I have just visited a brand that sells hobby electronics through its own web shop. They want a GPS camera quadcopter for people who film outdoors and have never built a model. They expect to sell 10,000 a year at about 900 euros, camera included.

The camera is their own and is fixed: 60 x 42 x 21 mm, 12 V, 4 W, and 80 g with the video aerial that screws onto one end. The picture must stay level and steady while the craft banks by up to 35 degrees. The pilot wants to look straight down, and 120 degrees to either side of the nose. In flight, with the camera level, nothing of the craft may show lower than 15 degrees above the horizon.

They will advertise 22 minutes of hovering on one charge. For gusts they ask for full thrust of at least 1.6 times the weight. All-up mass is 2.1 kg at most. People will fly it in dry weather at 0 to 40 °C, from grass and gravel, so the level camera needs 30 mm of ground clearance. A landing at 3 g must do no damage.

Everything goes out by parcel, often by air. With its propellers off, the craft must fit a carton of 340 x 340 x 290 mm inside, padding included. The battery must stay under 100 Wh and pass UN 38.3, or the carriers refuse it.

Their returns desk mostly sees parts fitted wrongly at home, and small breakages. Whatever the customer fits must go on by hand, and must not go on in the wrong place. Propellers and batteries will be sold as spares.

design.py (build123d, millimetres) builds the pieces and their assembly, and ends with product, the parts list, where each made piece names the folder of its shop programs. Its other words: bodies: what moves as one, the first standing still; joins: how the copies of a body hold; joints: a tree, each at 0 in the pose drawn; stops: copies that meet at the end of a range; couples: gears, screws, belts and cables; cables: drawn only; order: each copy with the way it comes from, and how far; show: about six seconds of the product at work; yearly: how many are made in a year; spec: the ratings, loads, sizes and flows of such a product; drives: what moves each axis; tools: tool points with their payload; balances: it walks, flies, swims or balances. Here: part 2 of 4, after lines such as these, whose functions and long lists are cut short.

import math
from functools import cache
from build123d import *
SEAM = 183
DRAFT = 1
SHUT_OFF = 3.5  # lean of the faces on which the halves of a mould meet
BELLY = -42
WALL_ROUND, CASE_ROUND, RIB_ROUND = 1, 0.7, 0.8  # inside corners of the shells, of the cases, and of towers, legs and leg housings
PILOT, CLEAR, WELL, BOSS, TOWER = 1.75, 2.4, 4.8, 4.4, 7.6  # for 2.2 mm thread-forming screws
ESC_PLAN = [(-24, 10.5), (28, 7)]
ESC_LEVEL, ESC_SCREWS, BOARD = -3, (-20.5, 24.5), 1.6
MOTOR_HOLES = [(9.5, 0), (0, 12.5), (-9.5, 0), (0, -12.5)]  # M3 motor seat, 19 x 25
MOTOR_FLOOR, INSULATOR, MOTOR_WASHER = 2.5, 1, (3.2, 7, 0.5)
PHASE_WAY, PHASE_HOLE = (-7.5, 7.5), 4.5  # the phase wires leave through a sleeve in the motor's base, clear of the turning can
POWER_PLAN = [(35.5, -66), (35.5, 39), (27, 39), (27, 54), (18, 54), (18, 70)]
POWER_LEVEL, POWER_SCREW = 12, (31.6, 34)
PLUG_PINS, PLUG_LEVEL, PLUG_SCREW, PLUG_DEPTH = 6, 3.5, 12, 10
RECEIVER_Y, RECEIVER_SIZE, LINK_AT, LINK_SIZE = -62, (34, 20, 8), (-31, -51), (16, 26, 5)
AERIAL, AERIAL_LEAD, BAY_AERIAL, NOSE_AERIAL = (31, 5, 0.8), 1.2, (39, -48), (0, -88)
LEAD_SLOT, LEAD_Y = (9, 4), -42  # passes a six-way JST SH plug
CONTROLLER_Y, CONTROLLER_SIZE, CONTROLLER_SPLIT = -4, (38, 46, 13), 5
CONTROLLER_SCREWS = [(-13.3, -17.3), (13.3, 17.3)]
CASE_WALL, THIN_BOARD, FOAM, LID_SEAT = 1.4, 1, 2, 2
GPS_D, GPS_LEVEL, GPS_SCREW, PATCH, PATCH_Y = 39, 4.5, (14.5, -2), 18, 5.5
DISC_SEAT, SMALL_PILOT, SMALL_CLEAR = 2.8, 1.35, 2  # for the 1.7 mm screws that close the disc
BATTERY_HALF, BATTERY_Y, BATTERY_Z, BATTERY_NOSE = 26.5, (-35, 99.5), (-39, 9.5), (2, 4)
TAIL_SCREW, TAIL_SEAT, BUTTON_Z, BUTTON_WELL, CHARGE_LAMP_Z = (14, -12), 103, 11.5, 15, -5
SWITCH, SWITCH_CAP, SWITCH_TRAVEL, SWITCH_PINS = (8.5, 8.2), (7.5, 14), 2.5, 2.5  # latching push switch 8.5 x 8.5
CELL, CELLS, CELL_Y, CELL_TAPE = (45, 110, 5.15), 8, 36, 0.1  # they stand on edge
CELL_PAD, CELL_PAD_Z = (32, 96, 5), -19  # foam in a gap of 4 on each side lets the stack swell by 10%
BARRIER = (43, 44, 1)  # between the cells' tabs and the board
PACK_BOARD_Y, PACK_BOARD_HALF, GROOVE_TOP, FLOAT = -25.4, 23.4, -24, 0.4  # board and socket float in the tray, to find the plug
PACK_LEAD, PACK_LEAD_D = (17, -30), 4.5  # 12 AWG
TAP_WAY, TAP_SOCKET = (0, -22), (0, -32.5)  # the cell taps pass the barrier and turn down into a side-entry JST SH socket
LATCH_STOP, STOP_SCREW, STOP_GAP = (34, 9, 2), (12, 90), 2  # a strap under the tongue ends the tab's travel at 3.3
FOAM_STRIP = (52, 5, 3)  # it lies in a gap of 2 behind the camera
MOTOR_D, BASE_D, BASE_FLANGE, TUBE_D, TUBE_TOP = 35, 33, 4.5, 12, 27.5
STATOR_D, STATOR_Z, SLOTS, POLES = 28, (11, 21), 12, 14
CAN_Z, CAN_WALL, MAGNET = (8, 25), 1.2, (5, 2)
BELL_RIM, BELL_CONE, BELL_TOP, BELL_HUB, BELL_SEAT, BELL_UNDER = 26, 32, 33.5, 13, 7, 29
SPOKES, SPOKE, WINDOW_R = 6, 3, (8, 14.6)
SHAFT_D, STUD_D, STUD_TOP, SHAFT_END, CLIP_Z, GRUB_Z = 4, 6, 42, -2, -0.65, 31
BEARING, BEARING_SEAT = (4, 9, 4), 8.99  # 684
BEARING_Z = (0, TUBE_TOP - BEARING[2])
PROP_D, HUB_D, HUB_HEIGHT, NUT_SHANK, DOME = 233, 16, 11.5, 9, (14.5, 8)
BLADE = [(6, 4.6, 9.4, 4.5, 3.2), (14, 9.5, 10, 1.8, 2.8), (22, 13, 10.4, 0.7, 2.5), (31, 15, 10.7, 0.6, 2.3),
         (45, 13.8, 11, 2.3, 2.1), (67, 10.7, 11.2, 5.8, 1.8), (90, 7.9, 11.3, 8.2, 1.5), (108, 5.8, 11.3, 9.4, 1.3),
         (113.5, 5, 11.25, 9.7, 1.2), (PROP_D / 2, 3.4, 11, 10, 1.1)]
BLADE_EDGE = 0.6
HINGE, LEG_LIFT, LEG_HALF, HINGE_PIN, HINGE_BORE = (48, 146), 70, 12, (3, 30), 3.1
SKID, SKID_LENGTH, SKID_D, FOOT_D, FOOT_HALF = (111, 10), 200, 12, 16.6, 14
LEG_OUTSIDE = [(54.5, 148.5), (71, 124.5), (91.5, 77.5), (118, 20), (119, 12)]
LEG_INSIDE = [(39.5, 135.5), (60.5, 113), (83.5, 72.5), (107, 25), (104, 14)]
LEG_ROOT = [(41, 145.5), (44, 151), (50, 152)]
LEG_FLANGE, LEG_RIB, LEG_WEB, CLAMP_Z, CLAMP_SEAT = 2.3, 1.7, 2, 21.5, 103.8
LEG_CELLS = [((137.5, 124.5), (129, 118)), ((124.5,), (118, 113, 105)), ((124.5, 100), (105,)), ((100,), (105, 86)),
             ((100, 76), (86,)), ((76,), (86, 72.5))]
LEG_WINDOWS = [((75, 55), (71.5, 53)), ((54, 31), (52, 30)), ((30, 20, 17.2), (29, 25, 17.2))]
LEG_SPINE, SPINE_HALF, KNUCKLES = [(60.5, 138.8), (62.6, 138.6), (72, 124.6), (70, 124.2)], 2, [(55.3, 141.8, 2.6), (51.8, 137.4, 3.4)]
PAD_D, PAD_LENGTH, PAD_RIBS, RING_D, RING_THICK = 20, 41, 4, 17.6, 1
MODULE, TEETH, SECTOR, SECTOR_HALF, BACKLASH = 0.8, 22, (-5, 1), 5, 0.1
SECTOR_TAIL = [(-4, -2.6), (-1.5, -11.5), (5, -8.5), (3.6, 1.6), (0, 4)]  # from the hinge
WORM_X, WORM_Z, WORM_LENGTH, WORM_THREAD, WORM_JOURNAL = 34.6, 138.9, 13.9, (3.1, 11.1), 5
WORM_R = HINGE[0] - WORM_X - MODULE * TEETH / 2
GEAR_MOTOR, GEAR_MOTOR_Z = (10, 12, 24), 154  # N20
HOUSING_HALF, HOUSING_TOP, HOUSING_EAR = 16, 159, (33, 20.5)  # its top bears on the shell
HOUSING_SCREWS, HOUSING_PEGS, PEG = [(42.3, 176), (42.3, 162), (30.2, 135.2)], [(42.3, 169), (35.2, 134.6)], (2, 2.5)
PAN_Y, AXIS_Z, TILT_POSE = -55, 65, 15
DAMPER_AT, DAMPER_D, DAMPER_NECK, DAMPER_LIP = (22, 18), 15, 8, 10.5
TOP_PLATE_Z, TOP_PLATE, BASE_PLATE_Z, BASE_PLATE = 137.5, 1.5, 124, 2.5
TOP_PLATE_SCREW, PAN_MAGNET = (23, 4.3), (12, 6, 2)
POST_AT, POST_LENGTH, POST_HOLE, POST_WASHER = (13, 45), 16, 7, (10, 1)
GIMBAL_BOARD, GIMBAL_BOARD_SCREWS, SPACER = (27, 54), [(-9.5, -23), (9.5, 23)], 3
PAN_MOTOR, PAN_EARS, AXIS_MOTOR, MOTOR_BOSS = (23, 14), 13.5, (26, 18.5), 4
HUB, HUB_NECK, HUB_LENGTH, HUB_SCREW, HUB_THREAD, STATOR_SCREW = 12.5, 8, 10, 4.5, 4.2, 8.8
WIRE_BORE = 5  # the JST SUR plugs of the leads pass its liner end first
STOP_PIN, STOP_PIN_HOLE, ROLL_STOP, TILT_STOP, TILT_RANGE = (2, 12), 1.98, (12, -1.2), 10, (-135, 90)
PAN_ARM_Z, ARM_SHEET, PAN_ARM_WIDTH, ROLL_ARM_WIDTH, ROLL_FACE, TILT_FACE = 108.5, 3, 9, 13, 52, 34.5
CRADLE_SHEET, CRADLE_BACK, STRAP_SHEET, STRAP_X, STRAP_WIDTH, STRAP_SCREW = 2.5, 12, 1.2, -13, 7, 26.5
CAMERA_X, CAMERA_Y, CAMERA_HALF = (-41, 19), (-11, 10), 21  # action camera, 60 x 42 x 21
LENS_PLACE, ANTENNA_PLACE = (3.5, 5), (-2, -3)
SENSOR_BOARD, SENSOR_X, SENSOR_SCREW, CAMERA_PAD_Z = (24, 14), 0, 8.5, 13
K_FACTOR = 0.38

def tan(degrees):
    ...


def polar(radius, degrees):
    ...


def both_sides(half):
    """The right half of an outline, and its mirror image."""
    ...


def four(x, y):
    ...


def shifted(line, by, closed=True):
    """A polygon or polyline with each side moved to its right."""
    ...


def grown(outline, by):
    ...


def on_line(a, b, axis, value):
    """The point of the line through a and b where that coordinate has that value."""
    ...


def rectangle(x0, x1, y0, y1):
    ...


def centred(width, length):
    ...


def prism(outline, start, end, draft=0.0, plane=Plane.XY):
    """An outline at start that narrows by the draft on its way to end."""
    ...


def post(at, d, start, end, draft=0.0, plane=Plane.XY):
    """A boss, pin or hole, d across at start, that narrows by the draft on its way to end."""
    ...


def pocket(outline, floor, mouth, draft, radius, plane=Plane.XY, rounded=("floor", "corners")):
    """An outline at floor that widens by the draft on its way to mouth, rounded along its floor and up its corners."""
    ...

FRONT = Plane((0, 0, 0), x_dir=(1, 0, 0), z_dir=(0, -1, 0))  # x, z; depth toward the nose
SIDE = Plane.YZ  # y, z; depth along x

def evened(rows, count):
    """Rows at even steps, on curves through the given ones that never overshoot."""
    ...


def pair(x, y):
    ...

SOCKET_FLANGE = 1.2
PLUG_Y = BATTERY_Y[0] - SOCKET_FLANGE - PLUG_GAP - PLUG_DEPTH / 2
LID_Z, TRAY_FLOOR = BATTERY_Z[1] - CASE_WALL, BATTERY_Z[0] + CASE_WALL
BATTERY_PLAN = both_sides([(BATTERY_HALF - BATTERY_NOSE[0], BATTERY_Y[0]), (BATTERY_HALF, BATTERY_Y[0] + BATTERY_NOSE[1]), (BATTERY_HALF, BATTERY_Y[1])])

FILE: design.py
def make_battery_lid():
    front, rear = BATTERY_Y[0] + BATTERY_NOSE[1], BATTERY_Y[1] - CASE_WALL - CASE_ROUND
    with BuildPart() as lid:
        with BuildSketch(Plane.XY.offset(LID_Z)) as plan:
            Polygon(*BATTERY_PLAN, align=None)
            fillet(plan.vertices(), CASE_ROUND + CASE_WALL)
        extrude(amount=CASE_WALL, dir=(0, 0, 1))
        nose, lead_in = BATTERY_Y[0], CASE_WALL - 0.6
        add(prism([(nose, BATTERY_Z[1] - lead_in), (nose + lead_in, BATTERY_Z[1]), (nose, BATTERY_Z[1])], -BATTERY_HALF, BATTERY_HALF, plane=SIDE), mode=Mode.SUBTRACT)
        with BuildSketch(Plane.XY.offset(LID_Z)):
            with Locations(*pair(BATTERY_HALF - CASE_WALL - 0.6, (front + 1 + rear) / 2)):
                Rectangle(1, rear - front - 1)
        extrude(amount=-1.5)
    return lid.part


CELL_PITCH = CELL[2] + CELL_TAPE
STACK_HALF, CELL_Z, CELL_FRONT = (CELLS * CELL_PITCH - CELL_TAPE) / 2, TRAY_FLOOR + CELL[0] / 2, CELL_Y - CELL[1] / 2
BARRIER_HOLES = [*[(x, z - CELL_Z, PACK_LEAD_D + 0.5) for x, z in pair(*PACK_LEAD)], (TAP_WAY[0], TAP_WAY[1] - CELL_Z, 6)]
THERMISTOR = (4, 25, 0.5)


def make_cell():
    # The tabs that put the cells in series are folded flat on their front ends
    with BuildPart() as cell:
        Box(*CELL, align=(Align.CENTER, Align.CENTER, Align.MIN))
        fillet(cell.edges().filter_by(Axis.Y), 1.2)
    return cell.part


def make_cell_barrier():
    return bare_board(centred(*BARRIER[:2]), BARRIER[2], BARRIER_HOLES, 2)


def make_cell_pad():
    return block(*CELL_PAD, 2)


def make_cell_thermistor():
    return block(*THERMISTOR, 1)


def make_battery_socket():
    """A groove round it takes the tray's front wall, whose face is at y = 0; two pins go back through the battery board."""
    back = PACK_BOARD_Y - BOARD - BATTERY_Y[0]
    with BuildPart() as socket:
        add(prism(rectangle(-11, 11, -1, back), -4, 4))
        add([prism(rectangle(-13, 13, *y), -5.5, 4) for y in ((-SOCKET_FLANGE, 0), (CASE_WALL + 0.15, 3))])
        add([post(at, 2.6, -back, -back - BOARD - 0.6, plane=FRONT) for at in pair(PLUG_PINS, 0)])
        add([prism(rectangle(x - 0.5, x + 0.5, -2, back - 0.6), -3, 3) for x in (PLUG_PINS, -PLUG_PINS)], mode=Mode.SUBTRACT)
        add([prism(rectangle(x - 1.5, x + 1.5, -3.8, 3.8), SOCKET_FLANGE, -0.2, 30, FRONT) for x in (PLUG_PINS, -PLUG_PINS)], mode=Mode.SUBTRACT)  # lead-in
    return socket.part


def make_battery_plug():
    """It is screwed under the power board, whose underside is z = 0; two pins go up through it."""
    level = PLUG_LEVEL - POWER_LEVEL
    with BuildPart() as plug:
        add(prism(centred(2 * PLUG_SCREW + 6, PLUG_DEPTH), level - 4, 0))
        add([prism(rectangle(x - 0.5, x + 0.5, 0, BATTERY_Y[0] - PLUG_Y + 6), level - 2.8, level + 2.8) for x in (PLUG_PINS, -PLUG_PINS)])
        add([post(at, 2.6, 0, BOARD + 0.6) for at in pair(PLUG_PINS, 0)])
        add([post(at, 2, 0, -6) for at in pair(PLUG_SCREW, 0)], mode=Mode.SUBTRACT)
    return plug.part


STOP_OUTLINE = [(x, y, 3) for x, y in centred(*LATCH_STOP[:2])]
STOP_HOLES = [(x, y, CLEAR) for x, y in pair(STOP_SCREW[0], 0)]


def make_latch_stop():
    with BuildPart() as strap:
        extrude(blank(STOP_OUTLINE, STOP_HOLES), amount=LATCH_STOP[2], dir=(0, 0, 1))
    return strap.part


def make_foam_strip():
    return block(*FOAM_STRIP, 2)


SWITCH_LEGS = [(k * SWITCH_PINS, way * SWITCH_PINS) for way in (1, -1) for k in (-1, 0, 1)]
SWITCH_STEM = 3.3


def make_power_switch():
    width, height = SWITCH
    with BuildPart() as body:
        Box(width, width, height, align=(Align.CENTER, Align.CENTER, Align.MIN))
        chamfer(body.faces().sort_by(Axis.Z)[-1].edges(), 0.3)
        add(prism(centred(SWITCH_STEM + 0.2, SWITCH_STEM + 0.2), height, height - 1), mode=Mode.SUBTRACT)
        add(prism(centred(SWITCH_STEM + 1.2, SWITCH_STEM + 1.2), height - 0.7, height - SWITCH_TRAVEL - 1.8), mode=Mode.SUBTRACT)
        with Locations(*[(x, y, -1.25) for x, y in SWITCH_LEGS]):
            Box(0.6, 0.3, 4.5)
    return body.part


def make_power_button():
    """The stem of the switch with its cap, let out."""
    height, (cap, top) = SWITCH[1], SWITCH_CAP
    with BuildPart() as button:
        add(prism(centred(SWITCH_STEM + 1, SWITCH_STEM + 1), height - 1.75, height - 0.75))
        add(prism(centred(SWITCH_STEM, SWITCH_STEM), height - 1, top - 1))
        add(post((0, 0), cap, height + SWITCH_TRAVEL + 0.2, top))
        fillet(button.edges().sort_by(Axis.Z)[-1], 0.5)
    return button.part


# ---- Boards and electronics
def bare_board(outline, thickness, holes, corner=1.5):
    with BuildPart() as board:
        with BuildSketch() as plan:
            Polygon(*outline, align=None)
            fillet(plan.vertices(), corner)
            for x, y, d in holes:
                with Locations((x, y)):
                    Circle(d / 2, mode=Mode.SUBTRACT)
        extrude(amount=thickness, dir=(0, 0, 1))
    return board.part


ESC_OUTLINE = [*[(u, -v) for u, v in ESC_PLAN], *reversed(ESC_PLAN)]
ESC_HOLES = [(u, 0, CLEAR) for u in ESC_SCREWS]
POWER_OUTLINE = both_sides(POWER_PLAN)
POWER_HOLES = [*[(x, y, CLEAR) for x, y in four(*POWER_SCREW)], *[(x, y, 2.2) for x, y in pair(PLUG_SCREW, PLUG_Y)]]
PLUG_HOLE = 2.8
ESC_PHASES, ESC_SUPPLY, ESC_SIGNAL = (8.8, 13.6, 18.4), (-20.8, 6.6), (-14.3, 0)
# on the power board, for a front and a rear arm on the left: the mouth of the XT30 supply socket, and the throttle socket
ARM_SOCKETS = [((27, -55.5), (31.5, -44)), ((27, 46.5), (31.5, 26.5))]
XT30_PITCH, XT30_HEIGHT, XT30_PLUG, XT30_PINS = 5, 5.2, 10, 6
LEG_SOCKET, GIMBAL_SOCKET, CONTROLLER_SOCKET = (29, 4), (26, -62), (4, -33.5)
CONTROLLER_LEAD = ("+5V", "GND", "M1", "M2", "M3", "M4", "UP", "DOWN", "SENSE", "PAN", "TILT", "RED", "GREEN", "BEEP", "GND")
GIMBAL_LEAD = ("+12V", "+12V", "GND", "GND", "PAN", "TILT")
SATELLITE_LEAD = ("+5V", "GND", "GPS_TX", "GPS_RX", "SDA", "SCL")
RECEIVER_LEAD, LINK_LEAD = ("+5V", "GND", "RADIO"), ("+5V", "GND", "LINK_TX", "LINK_RX")
TAIL_LEAD = ("ARMED", "WAKE", "ON", "GATE", "LAMP", "GND")
SENSOR_LEAD = ("+3V3", "GND", "SCL", "SDA", "+12V", "CAMERA_GND")
HARNESS_SOCKET, ROLL_SOCKET, TILT_SOCKET, PAN_SOCKET, LEAD_SOCKET = (0, 10), (-10.5, 1.5), (10.5, 1.5), (-9.8, -7), (0, 23.5)
SENSOR_SOCKET, CAMERA_PADS, SATELLITE_PADS, RADIO_SOCKETS = (0, -3.8), (8, 4.6), (6.5, -3), (-4, 3.6)
FLIGHT_OUTLINE = centred(CONTROLLER_SIZE[0] - 4, CONTROLLER_SIZE[1] - 4)
FLIGHT_HOLES = [(x, y, CLEAR) for x, y in CONTROLLER_SCREWS]
FLIGHT_SOCKETS = [(4, -16.5, 20, 6), (12.6, -2, 6, 11), (-12.6, 2, 6, 16)]  # windows in the lid: x, y, width, length
GPS_OUTLINE = [polar(GPS_D / 2, 22.5 + 45 * k) for k in range(8)]
GPS_HOLES = [(x, y, SMALL_CLEAR) for x, y in pair(*GPS_SCREW)]
BATTERY_OUTLINE = rectangle(-PACK_BOARD_HALF, PACK_BOARD_HALF, TRAY_FLOOR + FLOAT, LID_Z - FLOAT)
TAIL_OUTLINE = rectangle(-17.5, 17.5, -16, 17)
TAIL_HOLES = [(x, z, CLEAR) for x, z in pair(*TAIL_SCREW)]
GIMBAL_OUTLINE = centred(*GIMBAL_BOARD)
GIMBAL_HOLES = [*[(x, y, 2.2) for x, y in GIMBAL_BOARD_SCREWS], (0, 0, 7.5)]
SENSOR_OUTLINE = centred(*SENSOR_BOARD)
SENSOR_HOLES = [(x, y, 2.2) for x, y in pair(SENSOR_SCREW, 0)]


def make_speed_controller():
    return bare_board(ESC_OUTLINE, BOARD, ESC_HOLES)


def make_power_board():
    return bare_board(POWER_OUTLINE, BOARD, [*POWER_HOLES, *[(x, y, PLUG_HOLE) for x, y in pair(PLUG_PINS, PLUG_Y)]])


def make_flight_board():
    return bare_board(FLIGHT_OUTLINE, THIN_BOARD, FLIGHT_HOLES)


def make_satellite_board():
    return bare_board(GPS_OUTLINE, THIN_BOARD, GPS_HOLES)


def make_battery_board():
    return bare_board(BATTERY_OUTLINE, BOARD, [(x, z, PLUG_HOLE) for x, z in pair(PLUG_PINS, PLUG_LEVEL)])


def make_tail_board():
    return bare_board(TAIL_OUTLINE, BOARD, [*TAIL_HOLES, *[(x, BUTTON_Z + y, 0.9) for x, y in SWITCH_LEGS]])


def make_gimbal_board():
    return bare_board(GIMBAL_OUTLINE, THIN_BOARD, GIMBAL_HOLES)


def make_sensor_board():
    return bare_board(SENSOR_OUTLINE, THIN_BOARD, SENSOR_HOLES)


def block(width, length, height, corner):
    with BuildPart() as part:
        with BuildSketch():
            RectangleRounded(width, length, corner)
        extrude(amount=height)
    return part.part


def make_patch_antenna():
    return block(PATCH, PATCH, 2, 1.5)


def make_receiver():
    return block(*RECEIVER_SIZE, 1.5)


def make_aerial():
    return block(*AERIAL, 0.5)


def make_data_link():
    return block(*LINK_SIZE, 1)


def make_controller_foam():
    return block(CONTROLLER_SIZE[0] - 4, CONTROLLER_SIZE[1] - 4, FOAM, 3)


def controller_body(height, way, depth):
    """A half of the flight controller's case as a solid, that far under its skin, with its rim at z = 0."""
    width, length = CONTROLLER_SIZE[:2]
    with BuildPart() as body:
        with BuildSketch():
            RectangleRounded(width - 2 * depth, length - 2 * depth, 3 - depth)
        extrude(amount=way * (height - depth), taper=DRAFT)
        fillet(body.faces().sort_by_distance((0, 0, 2 * way * height))[0].edges(), CASE_ROUND + CASE_WALL - depth)
    return body.part


def controller_cup(height, way):
    return controller_body(height, way, 0) - controller_body(height, way, CASE_WALL)


def make_controller_case():
    with BuildPart() as case:
        add(controller_cup(CONTROLLER_SPLIT, -1))
        add([post(at, BOSS, 0, 0.5 - CONTROLLER_SPLIT, -DRAFT) for at in CONTROLLER_SCREWS])
        add([post(at, PILOT, 0, -CONTROLLER_SPLIT) for at in CONTROLLER_SCREWS], mode=Mode.SUBTRACT)
    return case.part


def make_controller_lid():
    height = CONTROLLER_SIZE[2] - CONTROLLER_SPLIT
    with BuildPart() as lid:
        add(controller_cup(height, 1))
        add([post(at, 6.6, THIN_BOARD, height - 0.5, -0.6) for at in CONTROLLER_SCREWS])
        add([post(at, 4.5, LID_SEAT, height, -0.6) for at in CONTROLLER_SCREWS], mode=Mode.SUBTRACT)
        add([post(at, CLEAR, 0, height) for at in CONTROLLER_SCREWS], mode=Mode.SUBTRACT)
        with BuildSketch(Plane.XY.offset(height)):
            for x, y, width, length in FLIGHT_SOCKETS:
                with Locations((x, y)):
                    RectangleRounded(width, length, 1)
        extrude(amount=-CASE_WALL, mode=Mode.SUBTRACT)
    return lid.part


# ---- Motors and propellers
def turned(profile):
    """A round piece from its half section (radius, z)."""
    with BuildPart() as part:
        with BuildSketch(Plane.XZ):
            Polygon(*profile, align=None)
        revolve(axis=Axis.Z)
    return part.part


def make_motor_insulator():
    with BuildPart() as plate:
        with BuildSketch():
            Circle(MOTOR_D / 2)
            Circle(4.5, mode=Mode.SUBTRACT)
            with Locations(*MOTOR_HOLES):
                Circle(1.6, mode=Mode.SUBTRACT)
            with Locations(PHASE_WAY):
                Circle(PHASE_HOLE / 2, mode=Mode.SUBTRACT)
        extrude(amount=INSULATOR)
    return plate.part


def make_motor_washer():
    bore, outside, thick = MOTOR_WASHER
    return turned(rectangle(bore / 2, outside / 2, 0, thick))


STATOR_SEAT_D, BASE_BORE = 15, 7.5


def make_motor_base():
    """Flange and bearing tube."""
    seat, tube, flange = BEARING_SEAT / 2, TUBE_D / 2, BASE_D / 2
    with BuildPart() as base:
        with BuildSketch(Plane.XZ):
            Polygon((seat + 0.3, 0), (flange, 0), (flange, BASE_FLANGE), (STATOR_SEAT_D / 2, BASE_FLANGE), (STATOR_SEAT_D / 2, STATOR_Z[0]),
                    (tube, STATOR_Z[0]), (tube, TUBE_TOP - 0.4), (tube - 0.4, TUBE_TOP), (seat + 0.3, TUBE_TOP), (seat, TUBE_TOP - 0.3),
                    (seat, BEARING_Z[1]), (BASE_BORE / 2, BEARING_Z[1]), (BASE_BORE / 2, BEARING[2]), (seat, BEARING[2]), (seat, 0.3), align=None)
        revolve(axis=Axis.Z)
        with Locations(*MOTOR_HOLES):
            Hole(1.5)
        with Locations(Pos(*PHASE_WAY) * Rot(180, 0, 0)):
            CounterSinkHole(PHASE_HOLE / 2, PHASE_HOLE / 2 + 0.5, BASE_FLANGE + 1, 90)
    return base.part


def toothed(bore, outside, start, end, tooth):
    """A stack of laminations with its teeth."""
    with BuildPart() as stack:
        with BuildSketch(Plane.XY.offset(start)):
            Circle(outside / 2)
            Circle(outside / 2 - 1.2, mode=Mode.SUBTRACT)
            with PolarLocations(outside / 2, SLOTS, 180 / SLOTS):
                Rectangle(4, 1.4, mode=Mode.SUBTRACT)
            with PolarLocations((bore + outside) / 4, SLOTS):
                Rectangle((outside - bore) / 2 - 1, tooth)
            Circle(bore / 2 + 1.8)
            Circle(bore / 2, mode=Mode.SUBTRACT)
        extrude(amount=end - start)
    return stack.part


def make_stator_core():
    return toothed(TUBE_D + 0.04, STATOR_D, *STATOR_Z, 2.2)


def make_stator_winding():
    low, high = STATOR_Z
    with BuildPart() as coil:
        with BuildSketch(Plane.YZ.offset(8.2)):
            with Locations((0, (low + high) / 2)):
                RectangleRounded(4, high - low + 3.4, 1.6)
        with BuildSketch(Plane.YZ.offset(12.3)):
            with Locations((0, (low + high) / 2)):
                RectangleRounded(5.9, high - low + 5, 2.4)
        loft()
        add(prism(rectangle(7, 14, -1.12, 1.12), low - 0.02, high + 0.02), mode=Mode.SUBTRACT)
    with BuildPart() as winding:
        with PolarLocations(0, SLOTS):
            add(coil.part)
        add(turned(rectangle(9.6, 11.4, low - 3.2, low - 1.4)))
    return winding.part


def make_magnet_ring():
    """The steel can with its magnets bonded in."""
    inside = MOTOR_D / 2 - CAN_WALL
    with BuildPart() as ring:
        add(turned(rectangle(inside, MOTOR_D / 2, *CAN_Z)))
        with BuildSketch(Plane.XY.offset(STATOR_Z[0] - 0.5)):
            with PolarLocations(inside - MAGNET[1] / 2 + 0.05, POLES):
                Rectangle(MAGNET[1] + 0.1, MAGNET[0])
        extrude(amount=STATOR_Z[1] - STATOR_Z[0] + 1)
    return ring.part


BELL_SPIGOT = MOTOR_D / 2 - CAN_WALL - 0.02
BELL_OUTSIDE = [(BELL_HUB / 2, BELL_TOP), (BELL_HUB / 2, BELL_CONE), (MOTOR_D / 2 - 1.7, BELL_RIM + 0.3), (MOTOR_D / 2, BELL_RIM - 0.3), (MOTOR_D / 2, CAN_Z[1])]
BELL_INSIDE = [(15, CAN_Z[1] - 3), (15, CAN_Z[1] - 1), (6.5, BELL_UNDER), (BELL_SEAT / 2, BELL_UNDER)]
WINDOW_CORNER = 1.6


def bell_window():
    """One window between two spokes, about the x axis."""
    half = 180 / SPOKES
    with BuildSketch() as window:
        apex = SPOKE / 2 / math.sin(math.radians(half))
        Polygon((apex, 0), (apex + 20, -20 * tan(half)), (apex + 20, 20 * tan(half)), align=None)
        Circle(WINDOW_R[1], mode=Mode.INTERSECT)
        Circle(WINDOW_R[0], mode=Mode.SUBTRACT)
        fillet(window.vertices(), WINDOW_CORNER)
    return window.sketch


def make_motor_bell():
    window = bell_window()
    with BuildPart() as bell:
        with BuildSketch(Plane.XZ):
            Polygon((BELL_SEAT / 2, BELL_TOP), *BELL_OUTSIDE, (BELL_SPIGOT, CAN_Z[1]), (BELL_SPIGOT, CAN_Z[1] - 3), *BELL_INSIDE, align=None)
        revolve(axis=Axis.Z)
        for k in range(SPOKES):
            extrude(Location((0, 0, CAN_Z[1] - 1), (0, 0, k * 360 / SPOKES)) * window, amount=12, dir=(0, 0, 1), mode=Mode.SUBTRACT)
        add(post((0, GRUB_Z), 2, 0, 10, plane=SIDE), mode=Mode.SUBTRACT)  # M2 grub screw
    return bell.part


SHAFT_COLLAR, SHAFT_STEP, SHAFT_SEAT, CLIP_GROOVE = 8.5, 5.4, BELL_SEAT + 0.02, (3.2, 0.65)
STUD_RELIEF = (4.6, BELL_TOP - 0.5, BELL_TOP + 1.5)


def make_motor_shaft():
    """Ends in the M6 propeller stud."""
    r, seat, stud, groove = SHAFT_D / 2, SHAFT_SEAT / 2, STUD_D / 2, CLIP_GROOVE[0] / 2
    relief, low, high = STUD_RELIEF
    with BuildPart() as shaft:
        with BuildSketch(Plane.XZ):
            Polygon((0, SHAFT_END), (r - 0.3, SHAFT_END), (r, SHAFT_END + 0.3), (r, CLIP_Z), (groove, CLIP_Z), (groove, CLIP_Z + CLIP_GROOVE[1]),
                    (r, CLIP_Z + CLIP_GROOVE[1]), (r, TUBE_TOP), (SHAFT_STEP / 2, TUBE_TOP), (SHAFT_STEP / 2, TUBE_TOP + 0.5), (SHAFT_COLLAR / 2, TUBE_TOP + 0.5),
                    (SHAFT_COLLAR / 2, BELL_UNDER), (seat, BELL_UNDER), (seat, low - 0.5), (seat - 0.3, low), (relief / 2, low),
                    (relief / 2, high), (stud, high), (stud, STUD_TOP - 0.7), (stud - 0.7, STUD_TOP), (0, STUD_TOP), align=None)
        revolve(axis=Axis.Z)
    return shaft.part


def make_bearing_inner():
    return turned(rectangle(BEARING[0] / 2, 2.8, 0, BEARING[2]))


def make_bearing_outer():
    r, width = BEARING[1] / 2, BEARING[2]
    return turned([(2.85, 0.3), (3.7, 0.3), (3.7, 0), (r, 0), (r, width), (3.7, width), (3.7, width - 0.3), (2.85, width - 0.3)])


def make_shaft_clip():
    with BuildPart() as clip:
        with BuildSketch():
            Circle(3.5)
            Circle(CLIP_GROOVE[0] / 2, mode=Mode.SUBTRACT)
            with Locations((3, 0)):
                Rectangle(6, 2.7, mode=Mode.SUBTRACT)
        extrude(amount=0.6)
    return clip.part


BLADE_ROWS = evened(BLADE, 18)


def blade():
    """An anticlockwise blade along +x."""
    wires = []
    for r, chord, lead, trail, thick in BLADE_ROWS:
        nose, tail, land = Vector(r, chord, lead), Vector(r, -chord, trail), Vector(0, 0, BLADE_EDGE / 2)
        crown, camber = nose + (tail - nose) * 0.35, Vector(0, 0, 2 * (thick - BLADE_EDGE))
        wires.append(Wire([Edge.make_bezier(nose + land, crown + land + camber * 0.85, tail + land), Edge.make_line(tail + land, tail - land),
                           Edge.make_bezier(tail - land, crown - land - camber * 0.15, nose - land), Edge.make_line(nose - land, nose + land)]))
    return Solid.make_loft(wires)


@cache
def make_propeller_ccw():
    with BuildPart() as propeller:
        add(post((0, 0), HUB_D + 0.2, 0, HUB_HEIGHT, DRAFT))
        with PolarLocations(0, 2):
            add(blade())
        Hole(NUT_SHANK / 2)
    return propeller.part


def make_propeller_cw():
    with BuildPart() as propeller:
        add(mirror(make_propeller_ccw(), Plane.XZ, mode=Mode.PRIVATE))
    return propeller.part


NUT_THREAD, NUT_DRILL = 10.5, 13


def make_cap_nut():
    """The domed M6 nut that the propeller is moulded round; its shank is knurled."""
    r, top, shank = DOME[0] / 2, HUB_HEIGHT + DOME[1], NUT_SHANK / 2
    with BuildPart() as nut:
        with BuildSketch(Plane.XZ):
            with BuildLine():
                Polyline((0, top), (0, NUT_DRILL + 1.5), (2.5, NUT_DRILL), (2.5, NUT_THREAD), (STUD_D / 2, NUT_THREAD), (STUD_D / 2, 0),
                         (shank, 0), (shank, HUB_HEIGHT), (r, HUB_HEIGHT), (r, top - r))
                RadiusArc((r, top - r), (0, top), -r)
            make_face()
        revolve(axis=Axis.Z)
    return nut.part


# ---- Legs. The leg and its housing have their origin on the hinge
def from_hinge(points):
    return [(x - HINGE[0], z - HINGE[1]) for x, z in points]


def on_flange(edge, z, way):
    """The point at height z, half a rib short of the inside of that flange."""
    line = shifted(edge, way * (LEG_FLANGE - LEG_RIB / 2), closed=False)
    (x0, z0), (x1, z1) = next(((a, b) for a, b in zip(line, line[1:]) if z >= b[1]), line[-2:])
    return x0 + (x1 - x0) * (z - z0) / (z1 - z0), z


def leg_cell(outer, inner):
    corners = [on_flange(LEG_OUTSIDE, z, 1) for z in outer] + [on_flange(LEG_INSIDE, z, -1) for z in reversed(inner)]
    return from_hinge(grown(corners, -LEG_RIB / 2))


@cache
def make_sector():
    """The steel worm wheel that the leg is moulded round, with the hinge on its z axis."""
    pitch = MODULE * TEETH / 2
    base, root, tip = pitch * math.cos(math.radians(20)), pitch - 1.25 * MODULE, pitch + MODULE
    involute = lambda r: math.tan(math.acos(min(base / r, 1))) - math.acos(min(base / r, 1))
    half = lambda r: math.degrees((math.pi * MODULE / 2 - BACKLASH) / (2 * pitch) + involute(pitch) - involute(r))
    with BuildPart() as sector:
        with BuildSketch():
            with BuildLine():
                end = SECTOR_TAIL[-1]
                for k in range(SECTOR[0], SECTOR[1] + 1):
                    middle = 180 + k * 360 / TEETH
                    flanks = [[polar(r, middle + way * half(r)) for r in (root, base, pitch + MODULE / 4, tip)] for way in (-1, 1)]
                    Line(end, flanks[0][0])
                    for foot, *curve in flanks:
                        Line(foot, curve[0])
                        ThreePointArc(*curve)
                    Line(flanks[0][-1], flanks[1][-1])
                    end = flanks[1][0]
                Polyline(end, *SECTOR_TAIL)
            make_face()
            Circle(HINGE_BORE / 2, mode=Mode.SUBTRACT)
        extrude(amount=SECTOR_HALF, both=True)
    return sector.part


SECTOR_PLACE = Rot(90, 0, 0)


def leg_insert():
    """The sector on the hinge pin, as they stand in the leg's mould."""
    pin = post((0, 0), HINGE_PIN[0], -HINGE_PIN[1] / 2, HINGE_PIN[1] / 2, plane=FRONT)
    return SECTOR_PLACE * make_sector() + post((0, 0), HINGE_BORE + 1, -SECTOR_HALF, SECTOR_HALF, plane=FRONT) + pin

@cache
def leg_moulding():
    foot, clamp = from_hinge([SKID])[0], CLAMP_Z - HINGE[1]
    root_cell = from_hinge([(50, 147), (53.3, 145.7), (58.2, 138.6), (48.2, 130.8), (42, 136.4), (42.9, 142.6), (46, 145)])
    across = lambda x: x - HINGE[0]
    with BuildPart() as half:
        add(prism(from_hinge([*LEG_OUTSIDE, *reversed(LEG_INSIDE), *LEG_ROOT]), 0, LEG_HALF, 0.6, FRONT))
        add([pocket(cell, LEG_WEB / 2, LEG_HALF + 1, 0.6, RIB_ROUND, FRONT, ["floor"]) for cell in (root_cell, *[leg_cell(*c) for c in LEG_CELLS])], mode=Mode.SUBTRACT)
        add([pocket(leg_cell(*window), 0, LEG_HALF + 1, 0.6, RIB_ROUND, FRONT, ["corners"]) for window in LEG_WINDOWS], mode=Mode.SUBTRACT)
        add([post((0, 0), 8, 0, LEG_HALF, 0.6, FRONT), post(foot, FOOT_D, 0, FOOT_HALF, 0.6, FRONT)])
        add(prism(grown(SECTOR_TAIL, 1.4), 0, SECTOR_HALF + 1.4, 0.6, FRONT))  # sheath of the sector
        add(prism(from_hinge(LEG_SPINE), 0, SPINE_HALF, 0.6, FRONT))
        add([post(from_hinge([(x, z)])[0], d, 0, LEG_HALF - 2, 0.6, FRONT) for x, z, d in KNUCKLES])
        add([post((0, 0), HINGE_PIN[0], 0, LEG_HALF, plane=FRONT), post(foot, SKID_D - 0.6, 0, FOOT_HALF, -0.6, FRONT)], mode=Mode.SUBTRACT)
    with BuildPart() as leg:
        add([half.part, half.part.mirror(Plane.XZ)])
        add(leg_insert(), mode=Mode.SUBTRACT)
        # the foot is slit, and a screw across the slit clamps the skid
        add(post((0, clamp), 4.8, across(CLAMP_SEAT), across(116), plane=SIDE))
        for way in (1, -1):
            add(prism(from_hinge(rectangle(SKID[0] - 0.7, SKID[0] + 0.7, SKID[1], CLAMP_Z + 3)), 0, way * (FOOT_HALF + 1), -0.6, FRONT), mode=Mode.SUBTRACT)
    return leg.part


def make_leg():
    slit, clamp = SKID[0] - HINGE[0], CLAMP_Z - HINGE[1]
    with BuildPart() as leg:
        add(leg_moulding())
        add(post(from_hinge([SKID])[0], SKID_D, -20, 20, plane=FRONT), mode=Mode.SUBTRACT)
        add([post((0, clamp), CLEAR, slit - 10, slit, plane=SIDE), post((0, clamp), PILOT, slit, slit + 10, plane=SIDE)], mode=Mode.SUBTRACT)
    return leg.part


NECK_HALF, EAR_Z = 7.6, (138.4, SEAM + BELLY)
HOUSING_BODY = [(27.5, EAR_Z[0]), (45, EAR_Z[0]), (51.5, 140.5), (54, 146), (54, 156), (50, HOUSING_TOP), (27.5, HOUSING_TOP)]
HOUSING_NECK, HOUSING_LUG, HOUSING_POCKET = rectangle(27.5, 44.8, 158, 180), rectangle(27.5, 37.6, 132.4, 139), rectangle(29.3, 38.6, 141.6, 157)
FORK_MOUTH = [(-9.6, -8), (-8, -11), (12, -11), (12, 8), (7.5, 11.2), (2, 5.7), (-5, -3.4)]  # from the hinge; it bevels the ends of both stops
WORM_LEAD, WORM_TIP, WORM_ROOT, WORM_SHOULDER = math.pi * MODULE, WORM_R + MODULE, WORM_R - 1.25 * MODULE, 0.5
WORM_GROOVE = WORM_LEAD / 2 + BACKLASH - 2.5 * MODULE * tan(20)
WORM_CHAMFER = 1.8  # it takes the feather edges off the ends of the thread
WORM_PHASE, WORM_BORE, WORM_FLAT = HINGE[1] - WORM_Z, 3.12, 1.06  # for the 3 mm D shaft of an N20


def fork_outline():
    """The room for the leg's root. Its first side stops the leg when it is down, and its fourth when it is lifted."""
    inner = from_hinge([LEG_ROOT[0], LEG_INSIDE[0]])
    lifted = [tuple(Vector(point).rotate(Axis.Z, LEG_LIFT))[:2] for point in from_hinge(LEG_OUTSIDE[:2])]
    ledge, (side, sole) = on_line(*inner, 1, -4.5), from_hinge([(HOUSING_BODY[3][0], EAR_Z[0])])[0]
    return [ledge, on_line(*inner, 1, sole), (side, sole), on_line(*lifted, 0, side), on_line(*lifted, 0, 2), (1, 10.5), (-5, 10.5), (ledge[0], 3.5)]


def housing_pegs(play, extra):
    """Two pegs on the cover go into holes of the housing, and line up the worm's bearings and the hinge."""
    return [post(at, PEG[0] + play, 0.1, -PEG[1] - extra, 0.6, FRONT) for at in from_hinge(HOUSING_PEGS)]


def housing_room(cover):
    """Room for the leg's root and its teeth, the worm between its two bearings, and the motor."""
    (thick, wide, long), worm = GEAR_MOTOR, (WORM_X - HINGE[0], 0)
    well = rectangle(WORM_X - WORM_TIP - 0.3, HINGE[0] - 5, WORM_Z + WORM_THREAD[0] - WORM_SHOULDER - 0.05, WORM_Z + WORM_THREAD[1] + WORM_SHOULDER + 0.2)
    motor = rectangle(WORM_X - thick / 2 - 0.15, WORM_X + thick / 2 + 0.15, GEAR_MOTOR_Z - 0.05, GEAR_MOTOR_Z + long + 0.25)
    terminals = rectangle(WORM_X - 2.8, WORM_X + 2.8, GEAR_MOTOR_Z + long - 1, GEAR_MOTOR_Z + long + 5)
    # the motor's bed is rounded along its can, and square where the plates of its gearbox take the torque
    bed, gearbox = prism(from_hinge(motor), 0, wide / 2 + 0.1, 0.5, FRONT), GEAR_MOTOR_Z + GEARBOX + 0.5 - HINGE[1]
    with BuildPart() as room:
        add([prism(outline, 0, LEG_HALF + 0.3, draft, FRONT) for outline, draft in ((fork_outline(), 0.6), (FORK_MOUTH, SHUT_OFF))])
        add(post((0, 0), HINGE_BORE + 1.2, LEG_HALF + 0.2, LEG_HALF + 0.9, 45, FRONT))  # lead-in for the hinge pin
        add(post((0, 0), MODULE * (TEETH + 2) + 1.1, 0, SECTOR_HALF + 0.5, 0.6, FRONT) & prism(rectangle(-12, 0, -12, 12), 0, NECK_HALF, 0.6, FRONT))
        add(pocket(from_hinge(well), WORM_TIP + 0.3, 0, 0.5, RIB_ROUND, FRONT))
        add(post(worm, WORM_JOURNAL + 0.2, WORM_Z - HINGE[1] - 1, 9) & prism(rectangle(-20, 0, -10, 10), 0, 5, plane=FRONT))
        add([bed.fillet(RIB_ROUND, bed.edges().group_by(Axis.Y)[0].sort_by(SortBy.LENGTH)[2:]), bed.split(Plane.XY.offset(gearbox), Keep.BOTTOM)])
        add(pocket(from_hinge(terminals), wide / 2 - 0.4, 0, SHUT_OFF, RIB_ROUND, FRONT))
        if not cover:
            add([hole.mirror(Plane.XZ) for hole in housing_pegs(0.15, 0.5)])
    return room.part


def housing_outside(cover):
    """The half of a leg's housing that lies toward -y, as a solid."""
    x, y = HOUSING_EAR
    with BuildPart() as half:
        add(prism(from_hinge(HOUSING_BODY), 0, HOUSING_HALF, 0.6, FRONT))
        add([prism(from_hinge(outline), 0, NECK_HALF, 0.6, FRONT) for outline in (HOUSING_NECK, HOUSING_LUG)])
        add(pocket(from_hinge(HOUSING_POCKET), NECK_HALF, HOUSING_HALF + 1, 0.6, RIB_ROUND, FRONT), mode=Mode.SUBTRACT)
        add(prism(from_hinge(rectangle(x - 4.5, x + 4.5, EAR_Z[0] - 0.2, EAR_Z[1])), 0, y + 3.5, 0.5, FRONT) - prism(from_hinge(rectangle(20, 45, EAR_Z[0] + 1, 145)), 0, NECK_HALF + 1, plane=FRONT))
        add([post(at, CLEAR if cover else PILOT, 0, NECK_HALF, plane=FRONT) for at in from_hinge(HOUSING_SCREWS)], mode=Mode.SUBTRACT)
        if cover:
            add(housing_pegs(0, 0))
    return half.part


def housing_half(cover):
    with BuildPart() as half:
        add(housing_outside(cover))
        add(housing_room(cover), mode=Mode.SUBTRACT)
        add(post((HOUSING_EAR[0] - HINGE[0], -HOUSING_EAR[1]), CLEAR, -10, 0), mode=Mode.SUBTRACT)
        add(post((0, 0), HINGE_BORE, 0, HOUSING_HALF, plane=FRONT), mode=Mode.SUBTRACT)
    return half.part


def make_leg_housing():
    with BuildPart() as half:
        add(housing_half(cover=False).mirror(Plane.XZ))
    return half.part


def make_leg_housing_cover():
    return housing_half(cover=True)


@cache
def make_worm():
    """Single start, right hand, 5 degrees of lead, so that it locks itself. Its thread is case hardened, and runs in grease."""
    low, high = WORM_THREAD
    depth, journal, shoulder = WORM_TIP + 0.1 - WORM_ROOT, WORM_JOURNAL / 2, WORM_ROOT - 0.1
    section = [(WORM_ROOT, -WORM_GROOVE / 2), (WORM_ROOT + depth, -WORM_GROOVE / 2 - depth * tan(20)),
               (WORM_ROOT + depth, WORM_GROOVE / 2 + depth * tan(20)), (WORM_ROOT, WORM_GROOVE / 2)]
    turn = Solid.sweep(Face(Wire.make_polygon([(r, 0, z) for r, z in section])), Wire([Edge.make_helix(WORM_LEAD, WORM_LEAD, WORM_R)]), is_frenet=True)
    with BuildPart() as worm:
        add([post((0, 0), 2 * journal, 0, WORM_LENGTH), post((0, 0), 2 * shoulder, low - WORM_SHOULDER, high + WORM_SHOULDER)])
        add(turned([(0, low), (shoulder, low), (WORM_TIP, low + WORM_CHAMFER), (WORM_TIP, high - WORM_CHAMFER), (shoulder, high), (0, high)]))
        for k in range(-3, 3):
            add(Pos(0, 0, WORM_PHASE + k * WORM_LEAD) * turn, mode=Mode.SUBTRACT)
        add(post((0, 0), WORM_BORE, 0, WORM_LENGTH) & prism(rectangle(-2, WORM_FLAT, -2, 2), 0, WORM_LENGTH), mode=Mode.SUBTRACT)
    return worm.part


GEARBOX, TERMINAL, GEAR_SCREW = 9, 4, 4.5


def make_gear_motor():
    """N20 gear motor; its face is at z = 0, and the motor lies below it."""
    thick, wide, long = GEAR_MOTOR
    top = Align.CENTER, Align.CENTER, Align.MAX
    with BuildPart() as motor:
        Box(wide, thick, 1.5, align=top)  # front plate
        with Locations((0, 0, 1 - GEARBOX)):
            Box(wide, thick, 1, align=top)
        with Locations((wide / 2 - 1.1, 1.1 - thick / 2, -0.5), (1.1 - wide / 2, thick / 2 - 1.1, -0.5)):
            Cylinder(1, GEARBOX - 1, align=top)  # posts between the plates
        add(post((-1.8, -1.8), 5.8, 0.8 - GEARBOX, 4 - GEARBOX))  # a middle gear
        add(post((0, 0), 4, 0, 0.8))
        Cylinder(1.53, 4, mode=Mode.SUBTRACT)
        with Locations(*pair(GEAR_SCREW, 0)):
            Cylinder(0.8, 4, mode=Mode.SUBTRACT)
        with BuildSketch(Plane.XY.offset(-GEARBOX)):
            Circle(wide / 2)
            Rectangle(wide + 1, thick, mode=Mode.INTERSECT)
        extrude(amount=GEARBOX - long)
        add(post((0, 0), 5, -long, -long - 1))  # rear bearing
        with Locations((-TERMINAL, 0, -long), (TERMINAL, 0, -long)):
            Box(0.4, 1.8, 3, align=top)
    return motor.part


def make_gear_motor_shaft():
    with BuildPart() as shaft:
        add(post((0, 0), 3, -4.5, 10))
        add(prism(rectangle(-1.5, 1.5, 1, 4), 1, 11), mode=Mode.SUBTRACT)
        with BuildSketch(Plane.XY.offset(-4.5)):
            Circle(3.3)
            with PolarLocations(3.5, 22):
                Rectangle(0.9, 0.5)  # teeth of the last gear
        extrude(amount=2.8)
    return shaft.part


def make_pin(d, length):
    with BuildPart() as pin:
        Cylinder(d / 2, length, align=(Align.CENTER, Align.CENTER, Align.MIN))
        chamfer(pin.edges().filter_by(GeomType.CIRCLE), d / 10)
    return pin.part


def make_skid_tube():
    return turned(rectangle(SKID_D / 2 - 0.75, SKID_D / 2, -SKID_LENGTH / 2, SKID_LENGTH / 2))


PAD_BORE = SKID_D - 0.4


def make_skid_pad():
    r, pitch = PAD_D / 2, PAD_LENGTH / PAD_RIBS
    ribs = [point for k in range(PAD_RIBS) for point in ((r - 1.3, k * pitch + 0.5 * (k > 0)), (r, k * pitch + 1.3), (r, (k + 1) * pitch - 1.3),
                                                         (r - 1.3, (k + 1) * pitch - 0.5 * (k < PAD_RIBS - 1)))]
    with BuildPart() as pad:
        with BuildSketch(Plane.XZ) as section:
            Polygon((PAD_BORE / 2, 0), *ribs, (PAD_BORE / 2, PAD_LENGTH), align=None)
            fillet(section.vertices().group_by(Axis.X)[-1], 1)
        revolve(axis=Axis.Z)
    return pad.part


def make_pad_ring():
    with BuildPart() as ring:
        with BuildSketch():
            Circle(RING_D / 2)
            Circle(PAD_BORE / 2, mode=Mode.SUBTRACT)
        extrude(amount=RING_THICK)
    return ring.part


# ---- Gimbal. Its plates and arms are stamped: outlines are (x, y, corner radius), holes (x, y, d)
def blank(outline, holes):
    with BuildSketch() as flat:
        Polygon(*[corner[:2] for corner in outline], align=None)
        for x, y, radius in outline:
            fillet(flat.vertices().sort_by_distance((x, y, 0))[0], radius)
        for x, y, d in holes:
            with Locations((x, y)):
                Circle(d / 2, mode=Mode.SUBTRACT)
    return flat.sketch


def about_x(upper):
    return [*[(x, -y, r) for x, y, r in upper], *reversed(upper)]


def about_y(right):
    return [*right, *[(-x, y, r) for x, y, r in reversed(right)]]


def allowance(thickness, angle):
    return math.radians(abs(angle)) * thickness * (1 + K_FACTOR)


def bends_after(thickness, runs):
    """Where each bend starts in the flat, from the straight run before it and its angle; and where the last one ends."""
    u, bends = 0, []
    for run, angle in runs:
        bends.append((u + run, angle))
        u += run + allowance(thickness, angle)
    return bends, u


def fold_places(thickness, bends):
    """Where each straight run of the flat lies once it is folded. The inside radius is one thickness."""
    places = [Location()]
    for start, angle in bends:
        centre = Pos(start, 0, 2 * thickness if angle > 0 else -thickness)
        places.append(places[-1] * centre * Rot(0, -angle, 0) * centre.inverse() * Pos(-allowance(thickness, angle), 0, 0))
    return places


def folded(flat, thickness, bends, width):
    """A strip that is that wide at its bends."""
    places = fold_places(thickness, bends)
    starts, ends = [-200, *[u + allowance(thickness, angle) for u, angle in bends]], [*[u for u, angle in bends], 200]
    sheet = Solid.extrude(flat.faces()[0], Vector(0, 0, thickness))
    with BuildPart() as part:
        for place, start, end in zip(places, starts, ends):
            add(place * (sheet & prism(rectangle(start, end, -100, 100), -1, 10)).solids()[0])
        for place, (u, angle) in zip(places, bends):
            section = Face(Wire.make_polygon([(u, v, z) for v, z in rectangle(-width / 2, width / 2, 0, thickness)]))
            axis = Axis((u, 0, 2 * thickness if angle > 0 else -thickness), (0, -math.copysign(1, angle), 0))
            add(place * Solid.revolve(section, abs(angle), axis))
    return part.part


def damper_holes():
    return [(x, y, DAMPER_NECK) for x, y in four(*DAMPER_AT)]


def post_lug(radius, root):
    """The corners of a lug round a catch post, from the plate's rear edge."""
    x, y = POST_AT
    return [(x + radius, root, 1.5), (x + radius, y + radius, radius - 0.2), (x - radius, y + radius, radius - 0.2)]


TOP_EAR, TOP_LUG, BASE_EAR, BASE_LUG, BASE_WAIST = 7.5, 4, 8.2, 7.5, 18.5
TOP_X, TOP_Y, BASE_X, BASE_Y = (v + ear for ear in (TOP_EAR, BASE_EAR) for v in DAMPER_AT)
TOP_OUTLINE = about_y([(6, -TOP_Y - 1.5, 2), (10, -TOP_Y, 2), (TOP_X, -TOP_Y, TOP_EAR - 0.2), (TOP_X, TOP_Y, TOP_EAR - 0.2), *post_lug(TOP_LUG, TOP_Y),
                       (POST_AT[0] - TOP_LUG, LEAD_Y - PAN_Y - 3, 3)])
TOP_HOLES = [*damper_holes(), *[(x, y, CLEAR) for x, y in four(*TOP_PLATE_SCREW)], (0, -4, 16)]
TOP_TAPPED = [(x, y, 2) for x, y in pair(*POST_AT)]
BASE_SIDE = [(BASE_X, BASE_Y, BASE_EAR - 0.2), (BASE_X, BASE_Y - 2 * BASE_EAR, BASE_EAR - 0.2), (BASE_WAIST, BASE_Y - 2 * BASE_EAR, 2)]
BASE_OUTLINE = about_y([(6, -BASE_Y - 1.8, 2), (10, -BASE_Y, 2), *about_x(BASE_SIDE), *post_lug(BASE_LUG, BASE_Y), (POST_AT[0] - BASE_LUG, BASE_Y + 1.8, 2)])
BASE_HOLES = [*damper_holes(), (0, 0, 7), *[(x, y, CLEAR) for x, y in pair(PAN_EARS, 0)], *[(x, y, POST_HOLE) for x, y in pair(*POST_AT)]]
BASE_TAPPED = [(x, y, 2) for x, y in GIMBAL_BOARD_SCREWS]


def hub_holes(u):
    return [(u, 0, WIRE_BORE), (u - HUB_SCREW, 0, 2.2), (u + HUB_SCREW, 0, 2.2)]


def stator_holes(u):
    return [(u, 0, HUB + 0.5), (u - STATOR_SCREW, 0, 2.2), (u + STATOR_SCREW, 0, 2.2)]


def stator_pad(u, width, end):
    return [(u - 14, width / 2, 2), (u - 9, 9, 4), (u + end, 9, 7)]


PAN_BENDS, PAN_FOLDED = bends_after(ARM_SHEET, [(ROLL_FACE - 2 * ARM_SHEET, -90)])
PAN_END = PAN_FOLDED + PAN_ARM_Z - 2 * ARM_SHEET - AXIS_Z
PAN_OUTLINE = about_x([(-7.5, 6.5, 6), (7, 6.5, 3), (11, PAN_ARM_WIDTH / 2, 2), *stator_pad(PAN_END, PAN_ARM_WIDTH, ROLL_STOP[0] + 3)])
PAN_HOLES = [*hub_holes(0), *stator_holes(PAN_END), *[(PAN_END + u, v, STOP_PIN_HOLE) for u, v in pair(*ROLL_STOP)]]

ROLL_RUN, ROLL_KNEE = 18, 55
ROLL_SLANT = (TILT_FACE - ROLL_RUN - 2 * ARM_SHEET) / math.cos(math.radians(ROLL_KNEE))
ROLL_BENDS, ROLL_FOLDED = bends_after(ARM_SHEET, [(ROLL_RUN, ROLL_KNEE), (ROLL_SLANT, 90 - ROLL_KNEE)])
ROLL_END = ROLL_FOLDED + ROLL_FACE - HUB_LENGTH - 2 * ARM_SHEET - ROLL_SLANT * math.sin(math.radians(ROLL_KNEE))
ROLL_OUTLINE = about_x([(-7.5, ROLL_ARM_WIDTH / 2, 6), *stator_pad(ROLL_END, ROLL_ARM_WIDTH, TILT_STOP + 2.5)])
TILT_PIN = polar(TILT_STOP, sum(TILT_RANGE) / 2)
ROLL_HOLES = [*hub_holes(0), *stator_holes(ROLL_END), (ROLL_END + TILT_PIN[0], TILT_PIN[1], STOP_PIN_HOLE),
              *[(ROLL_BENDS[1][0] - k * ROLL_SLANT / 4, 3, 2) for k in (1, 2, 3)]]

CRADLE_SIDE, CRADLE_TAB = TILT_FACE - HUB_LENGTH, 16
CRADLE_BENDS, CRADLE_FOLDED = bends_after(CRADLE_SHEET, [(CRADLE_SIDE - 2 * CRADLE_SHEET, 90)])
CRADLE_END = CRADLE_FOLDED + CRADLE_BACK - CRADLE_SHEET
CRADLE_OUTLINE = about_x([(CAMERA_X[0] - 1.5, 17, 2), (STRAP_X - 4, 17, 1.5), (STRAP_X - 4, STRAP_SCREW + 3.5, 3.5), (STRAP_X + 4, STRAP_SCREW + 3.5, 3.5),
                          (STRAP_X + 4, 22, 1.5), (CAMERA_X[1] - 1, 22, 2), (CAMERA_X[1] - 1, CRADLE_TAB / 2, 1.3), (CRADLE_END + 8, CRADLE_TAB / 2, 7)])
CRADLE_WINDOWS = [(-27, 0, 18)]
CRADLE_HOLES = hub_holes(CRADLE_END)
CRADLE_TAPPED = [(STRAP_X, STRAP_SCREW, 2), (STRAP_X, -STRAP_SCREW, 2), (SENSOR_X - SENSOR_SCREW, 0, 2), (SENSOR_X + SENSOR_SCREW, 0, 2)]

STRAP_HALF = CAMERA_HALF + 0.05
STRAP_EAR, STRAP_ARM = STRAP_SCREW - STRAP_HALF - 2 * STRAP_SHEET, CRADLE_BACK - CAMERA_Y[0] - 3 * STRAP_SHEET
STRAP_BENDS, STRAP_FOLDED = bends_after(STRAP_SHEET, [(STRAP_EAR, 90), (STRAP_ARM, -90), (2 * (STRAP_HALF - STRAP_SHEET), -90), (STRAP_ARM, 90)])
STRAP_OUTLINE = about_x([(-3.8, STRAP_WIDTH / 2, 3), (STRAP_FOLDED + STRAP_EAR + 3.8, STRAP_WIDTH / 2, 3)])
STRAP_HOLES = [(0, 0, 2.2), (STRAP_FOLDED + STRAP_EAR, 0, 2.2)]


def make_gimbal_top_plate():
    with BuildPart() as plate:
        extrude(blank(TOP_OUTLINE, TOP_HOLES + TOP_TAPPED), amount=TOP_PLATE, dir=(0, 0, 1))
    return plate.part


def make_gimbal_base_plate():
    with BuildPart() as plate:
        extrude(blank(BASE_OUTLINE, BASE_HOLES + BASE_TAPPED), amount=BASE_PLATE, dir=(0, 0, 1))
    return plate.part


def make_pan_arm():
    return folded(blank(PAN_OUTLINE, PAN_HOLES), ARM_SHEET, PAN_BENDS, PAN_ARM_WIDTH)


def make_roll_arm():
    return folded(blank(ROLL_OUTLINE, ROLL_HOLES), ARM_SHEET, ROLL_BENDS, ROLL_ARM_WIDTH)


def make_cradle():
    return folded(blank(CRADLE_OUTLINE, CRADLE_WINDOWS + CRADLE_HOLES + CRADLE_TAPPED), CRADLE_SHEET, CRADLE_BENDS, CRADLE_TAB)


def make_camera_strap():
    return folded(blank(STRAP_OUTLINE, STRAP_HOLES), STRAP_SHEET, STRAP_BENDS, STRAP_WIDTH)


DAMPER_HEIGHT = TOP_PLATE_Z - BASE_PLATE_Z - BASE_PLATE


def make_damper():
    """A hollow rubber ball with a grooved neck for each plate."""
    neck, lip, r, top = DAMPER_NECK / 2, DAMPER_LIP / 2, DAMPER_D / 2, DAMPER_HEIGHT
    low, high, bore = -BASE_PLATE, top + TOP_PLATE, neck - 1.4
    with BuildPart() as damper:
        with BuildSketch(Plane.XZ):
            with BuildLine():
                Polyline((bore + 0.8, 1.6), (bore, 0.8), (bore, low - 1.4), (lip - 0.7, low - 1.4), (lip, low - 0.7), (lip, low), (neck, low), (neck, 0), (lip, 0), (lip, 0.8))
                ThreePointArc((lip, 0.8), (r, top / 2), (lip, top - 0.8))
                Polyline((lip, top - 0.8), (lip, top), (neck, top), (neck, high), (lip, high), (lip, high + 0.7), (lip - 0.7, high + 1.4), (bore, high + 1.4),
                         (bore, top - 0.8), (bore + 0.8, top - 1.6))
                ThreePointArc((bore + 0.8, top - 1.6), (r - 2.4, top / 2), (bore + 0.8, 1.6))
            make_face()
        revolve(axis=Axis.Z)
    return damper.part


def gimbal_stator(d, start, end, mount, screws):
    """Base, bearing tube with its two bearings, and wound stator of a gimbal motor; its face is at z = 0."""
    with BuildPart() as stator:
        add(mount)
        add(turned([(3.04, 0), (5, 0), (5, start - 1.5), (d / 2, start - 1.5), (d / 2, start), (5, start), (5, end - 2),
                    (3.04, end - 2), (3.04, end - 4.5), (4, end - 4.5), (4, 2.5), (3.04, 2.5)]))
        add(toothed(9.8, d - 5.4, start + 2, end - 3.5, 2.2))
        add(post((0, 0), 6.08, 0, MOTOR_BOSS + 1), mode=Mode.SUBTRACT)
        add([post(at, 2, 0, 4) for at in pair(screws, 0)], mode=Mode.SUBTRACT)
    return stator.part


def gimbal_rotor(d, start, end, hub):
    """Can, magnets, hollow shaft and output hub of a gimbal motor. hub: the z of its root and of its face."""
    r, (root, face) = d / 2, hub
    tail, flange = 0 if face > 0 else root, face - math.copysign(min(HUB_THREAD, abs(face - root)), face)
    with BuildPart() as rotor:
        add(turned([(3, tail), (3, end - 1.5), (r - 0.9, end - 1.5), (r - 0.9, end - 3.3), (r - 2.4, end - 3.3), (r - 2.4, start + 1.8),
                    (r - 0.9, start + 1.8), (r - 0.9, start + 0.3), (r, start + 0.3), (r, end - 0.8), (r - 0.8, end), (0, end), (0, tail)]))
        add([post((0, 0), HUB_NECK, root, face), post((0, 0), HUB, flange, face)])
        add([post(at, 2, face, face - math.copysign(HUB_THREAD, face)) for at in pair(HUB_SCREW, 0)], mode=Mode.SUBTRACT)
        Hole(WIRE_BORE / 2)
    return rotor.part


PAN_HUB, PAN_STUB = BASE_PLATE_Z - PAN_ARM_Z, BASE_PLATE + 0.3 + PAN_MAGNET[2]


def make_pan_stator():
    return gimbal_stator(PAN_MOTOR[0], 2.5, PAN_MOTOR[1], block(2 * PAN_EARS + 5, 8, 2.5, 2), PAN_EARS)


def make_pan_rotor():
    d, height = PAN_MOTOR
    with BuildPart() as rotor:
        add(gimbal_rotor(d, 2.5, height, (height, PAN_HUB)))
        add(turned(rectangle(WIRE_BORE / 2, PAN_MAGNET[1] / 2 - 0.02, -PAN_STUB, 0)))  # it carries the magnet
        add(post((0, height - 3.2), 3, d / 2 - 2.6, d, plane=SIDE), mode=Mode.SUBTRACT)
    return rotor.part


def make_pan_magnet():
    """Magnetised across."""
    outside, bore, thick = PAN_MAGNET
    return turned(rectangle(bore / 2, outside / 2, 0, thick))


def make_gimbal_stator():
    return gimbal_stator(AXIS_MOTOR[0], MOTOR_BOSS + 1.5, MOTOR_BOSS + AXIS_MOTOR[1], block(23, 17, MOTOR_BOSS, 7), STATOR_SCREW)


def make_gimbal_rotor():
    return gimbal_rotor(AXIS_MOTOR[0], MOTOR_BOSS + 1.5, MOTOR_BOSS + AXIS_MOTOR[1], (-0.3, -HUB_LENGTH))


PAN_LINER, ROLL_LINER = PAN_STUB + PAN_HUB + ARM_SHEET, ARM_SHEET + HUB_LENGTH + MOTOR_BOSS + AXIS_MOTOR[1]


def make_liner(length, bore=WIRE_BORE):
    """It keeps the leads off the edges of a hole or a hollow shaft."""
    return turned(rectangle(bore / 2 - 0.2, bore / 2 + 0.1, 0, length))


def make_post_washer():
    return turned(rectangle(1.1, POST_WASHER[0] / 2, 0, POST_WASHER[1]))


TAPE_Y, TAPE_WIDTH = 31, 9


def make_lead_tape():
    """Wound round the pan arm and the three leads under it."""
    inside = both_sides([(1.8, -1.4), (PAN_ARM_WIDTH / 2, 0), (PAN_ARM_WIDTH / 2, ARM_SHEET)])
    with BuildPart() as tape:
        with BuildSketch(Plane.XZ):
            Polygon(*grown(inside, 0.3), align=None)
            Polygon(*inside, align=None, mode=Mode.SUBTRACT)
        extrude(amount=TAPE_WIDTH / 2, both=True)
    return tape.part


def make_spacer(length):
    return turned(rectangle(1.1, 2, 0, length))


# ---- Camera and antenna, about the tilt axis with the camera level
def camera_block():
    with BuildPart() as body:
        add(prism(rectangle(*CAMERA_X, *CAMERA_Y), -CAMERA_HALF, CAMERA_HALF))
        fillet(body.edges(), 1.6)
    return body.part


def make_camera():
    with BuildPart() as camera:
        add(camera_block())
        add(prism(rectangle(-50, 50, -20, CAMERA_Y[0] + 1.7), -30, 30), mode=Mode.SUBTRACT)
        add(post((-29, 0), 11.5, CAMERA_HALF - 0.6, CAMERA_HALF), mode=Mode.SUBTRACT)
        add(turned([(0, 0), (3.8, 0), (3.8, 1.1), (3, 1.1), (2.6, 0.7), (0, 0.7)]).moved(Pos(-29, 0, CAMERA_HALF - 0.6)))  # shutter button
        add(post(ANTENNA_PLACE, 6.35, CAMERA_X[0], CAMERA_X[0] - 4, plane=SIDE))  # SMA socket, 1/4-36
    return camera.part


def make_camera_face():
    with BuildPart() as face:
        add(camera_block())
        add(prism(rectangle(-50, 50, CAMERA_Y[0] + 1.7, 20), -30, 30), mode=Mode.SUBTRACT)
        with BuildSketch(FRONT.offset(-CAMERA_Y[0])):
            for x, length in ((-27.8, 6), (-25, 8), (-22.2, 6)):  # microphone slots
                with Locations((x, -4)):
                    SlotOverall(length, 1.2, rotation=90)
        extrude(amount=-1.7, mode=Mode.SUBTRACT)
    return face.part


def make_lens_barrel():
    return turned([(0, 0), (13, 0), (13, 4), (12.3, 4.5), (12.3, 7), (11.7, 7.5), (11.7, 10), (11, 10.5), (11, 14), (0, 14)])


def make_lens_ring():
    return turned([(9.8, 14), (11, 14), (11, 14.6), (10.6, 15), (9.8, 15)])
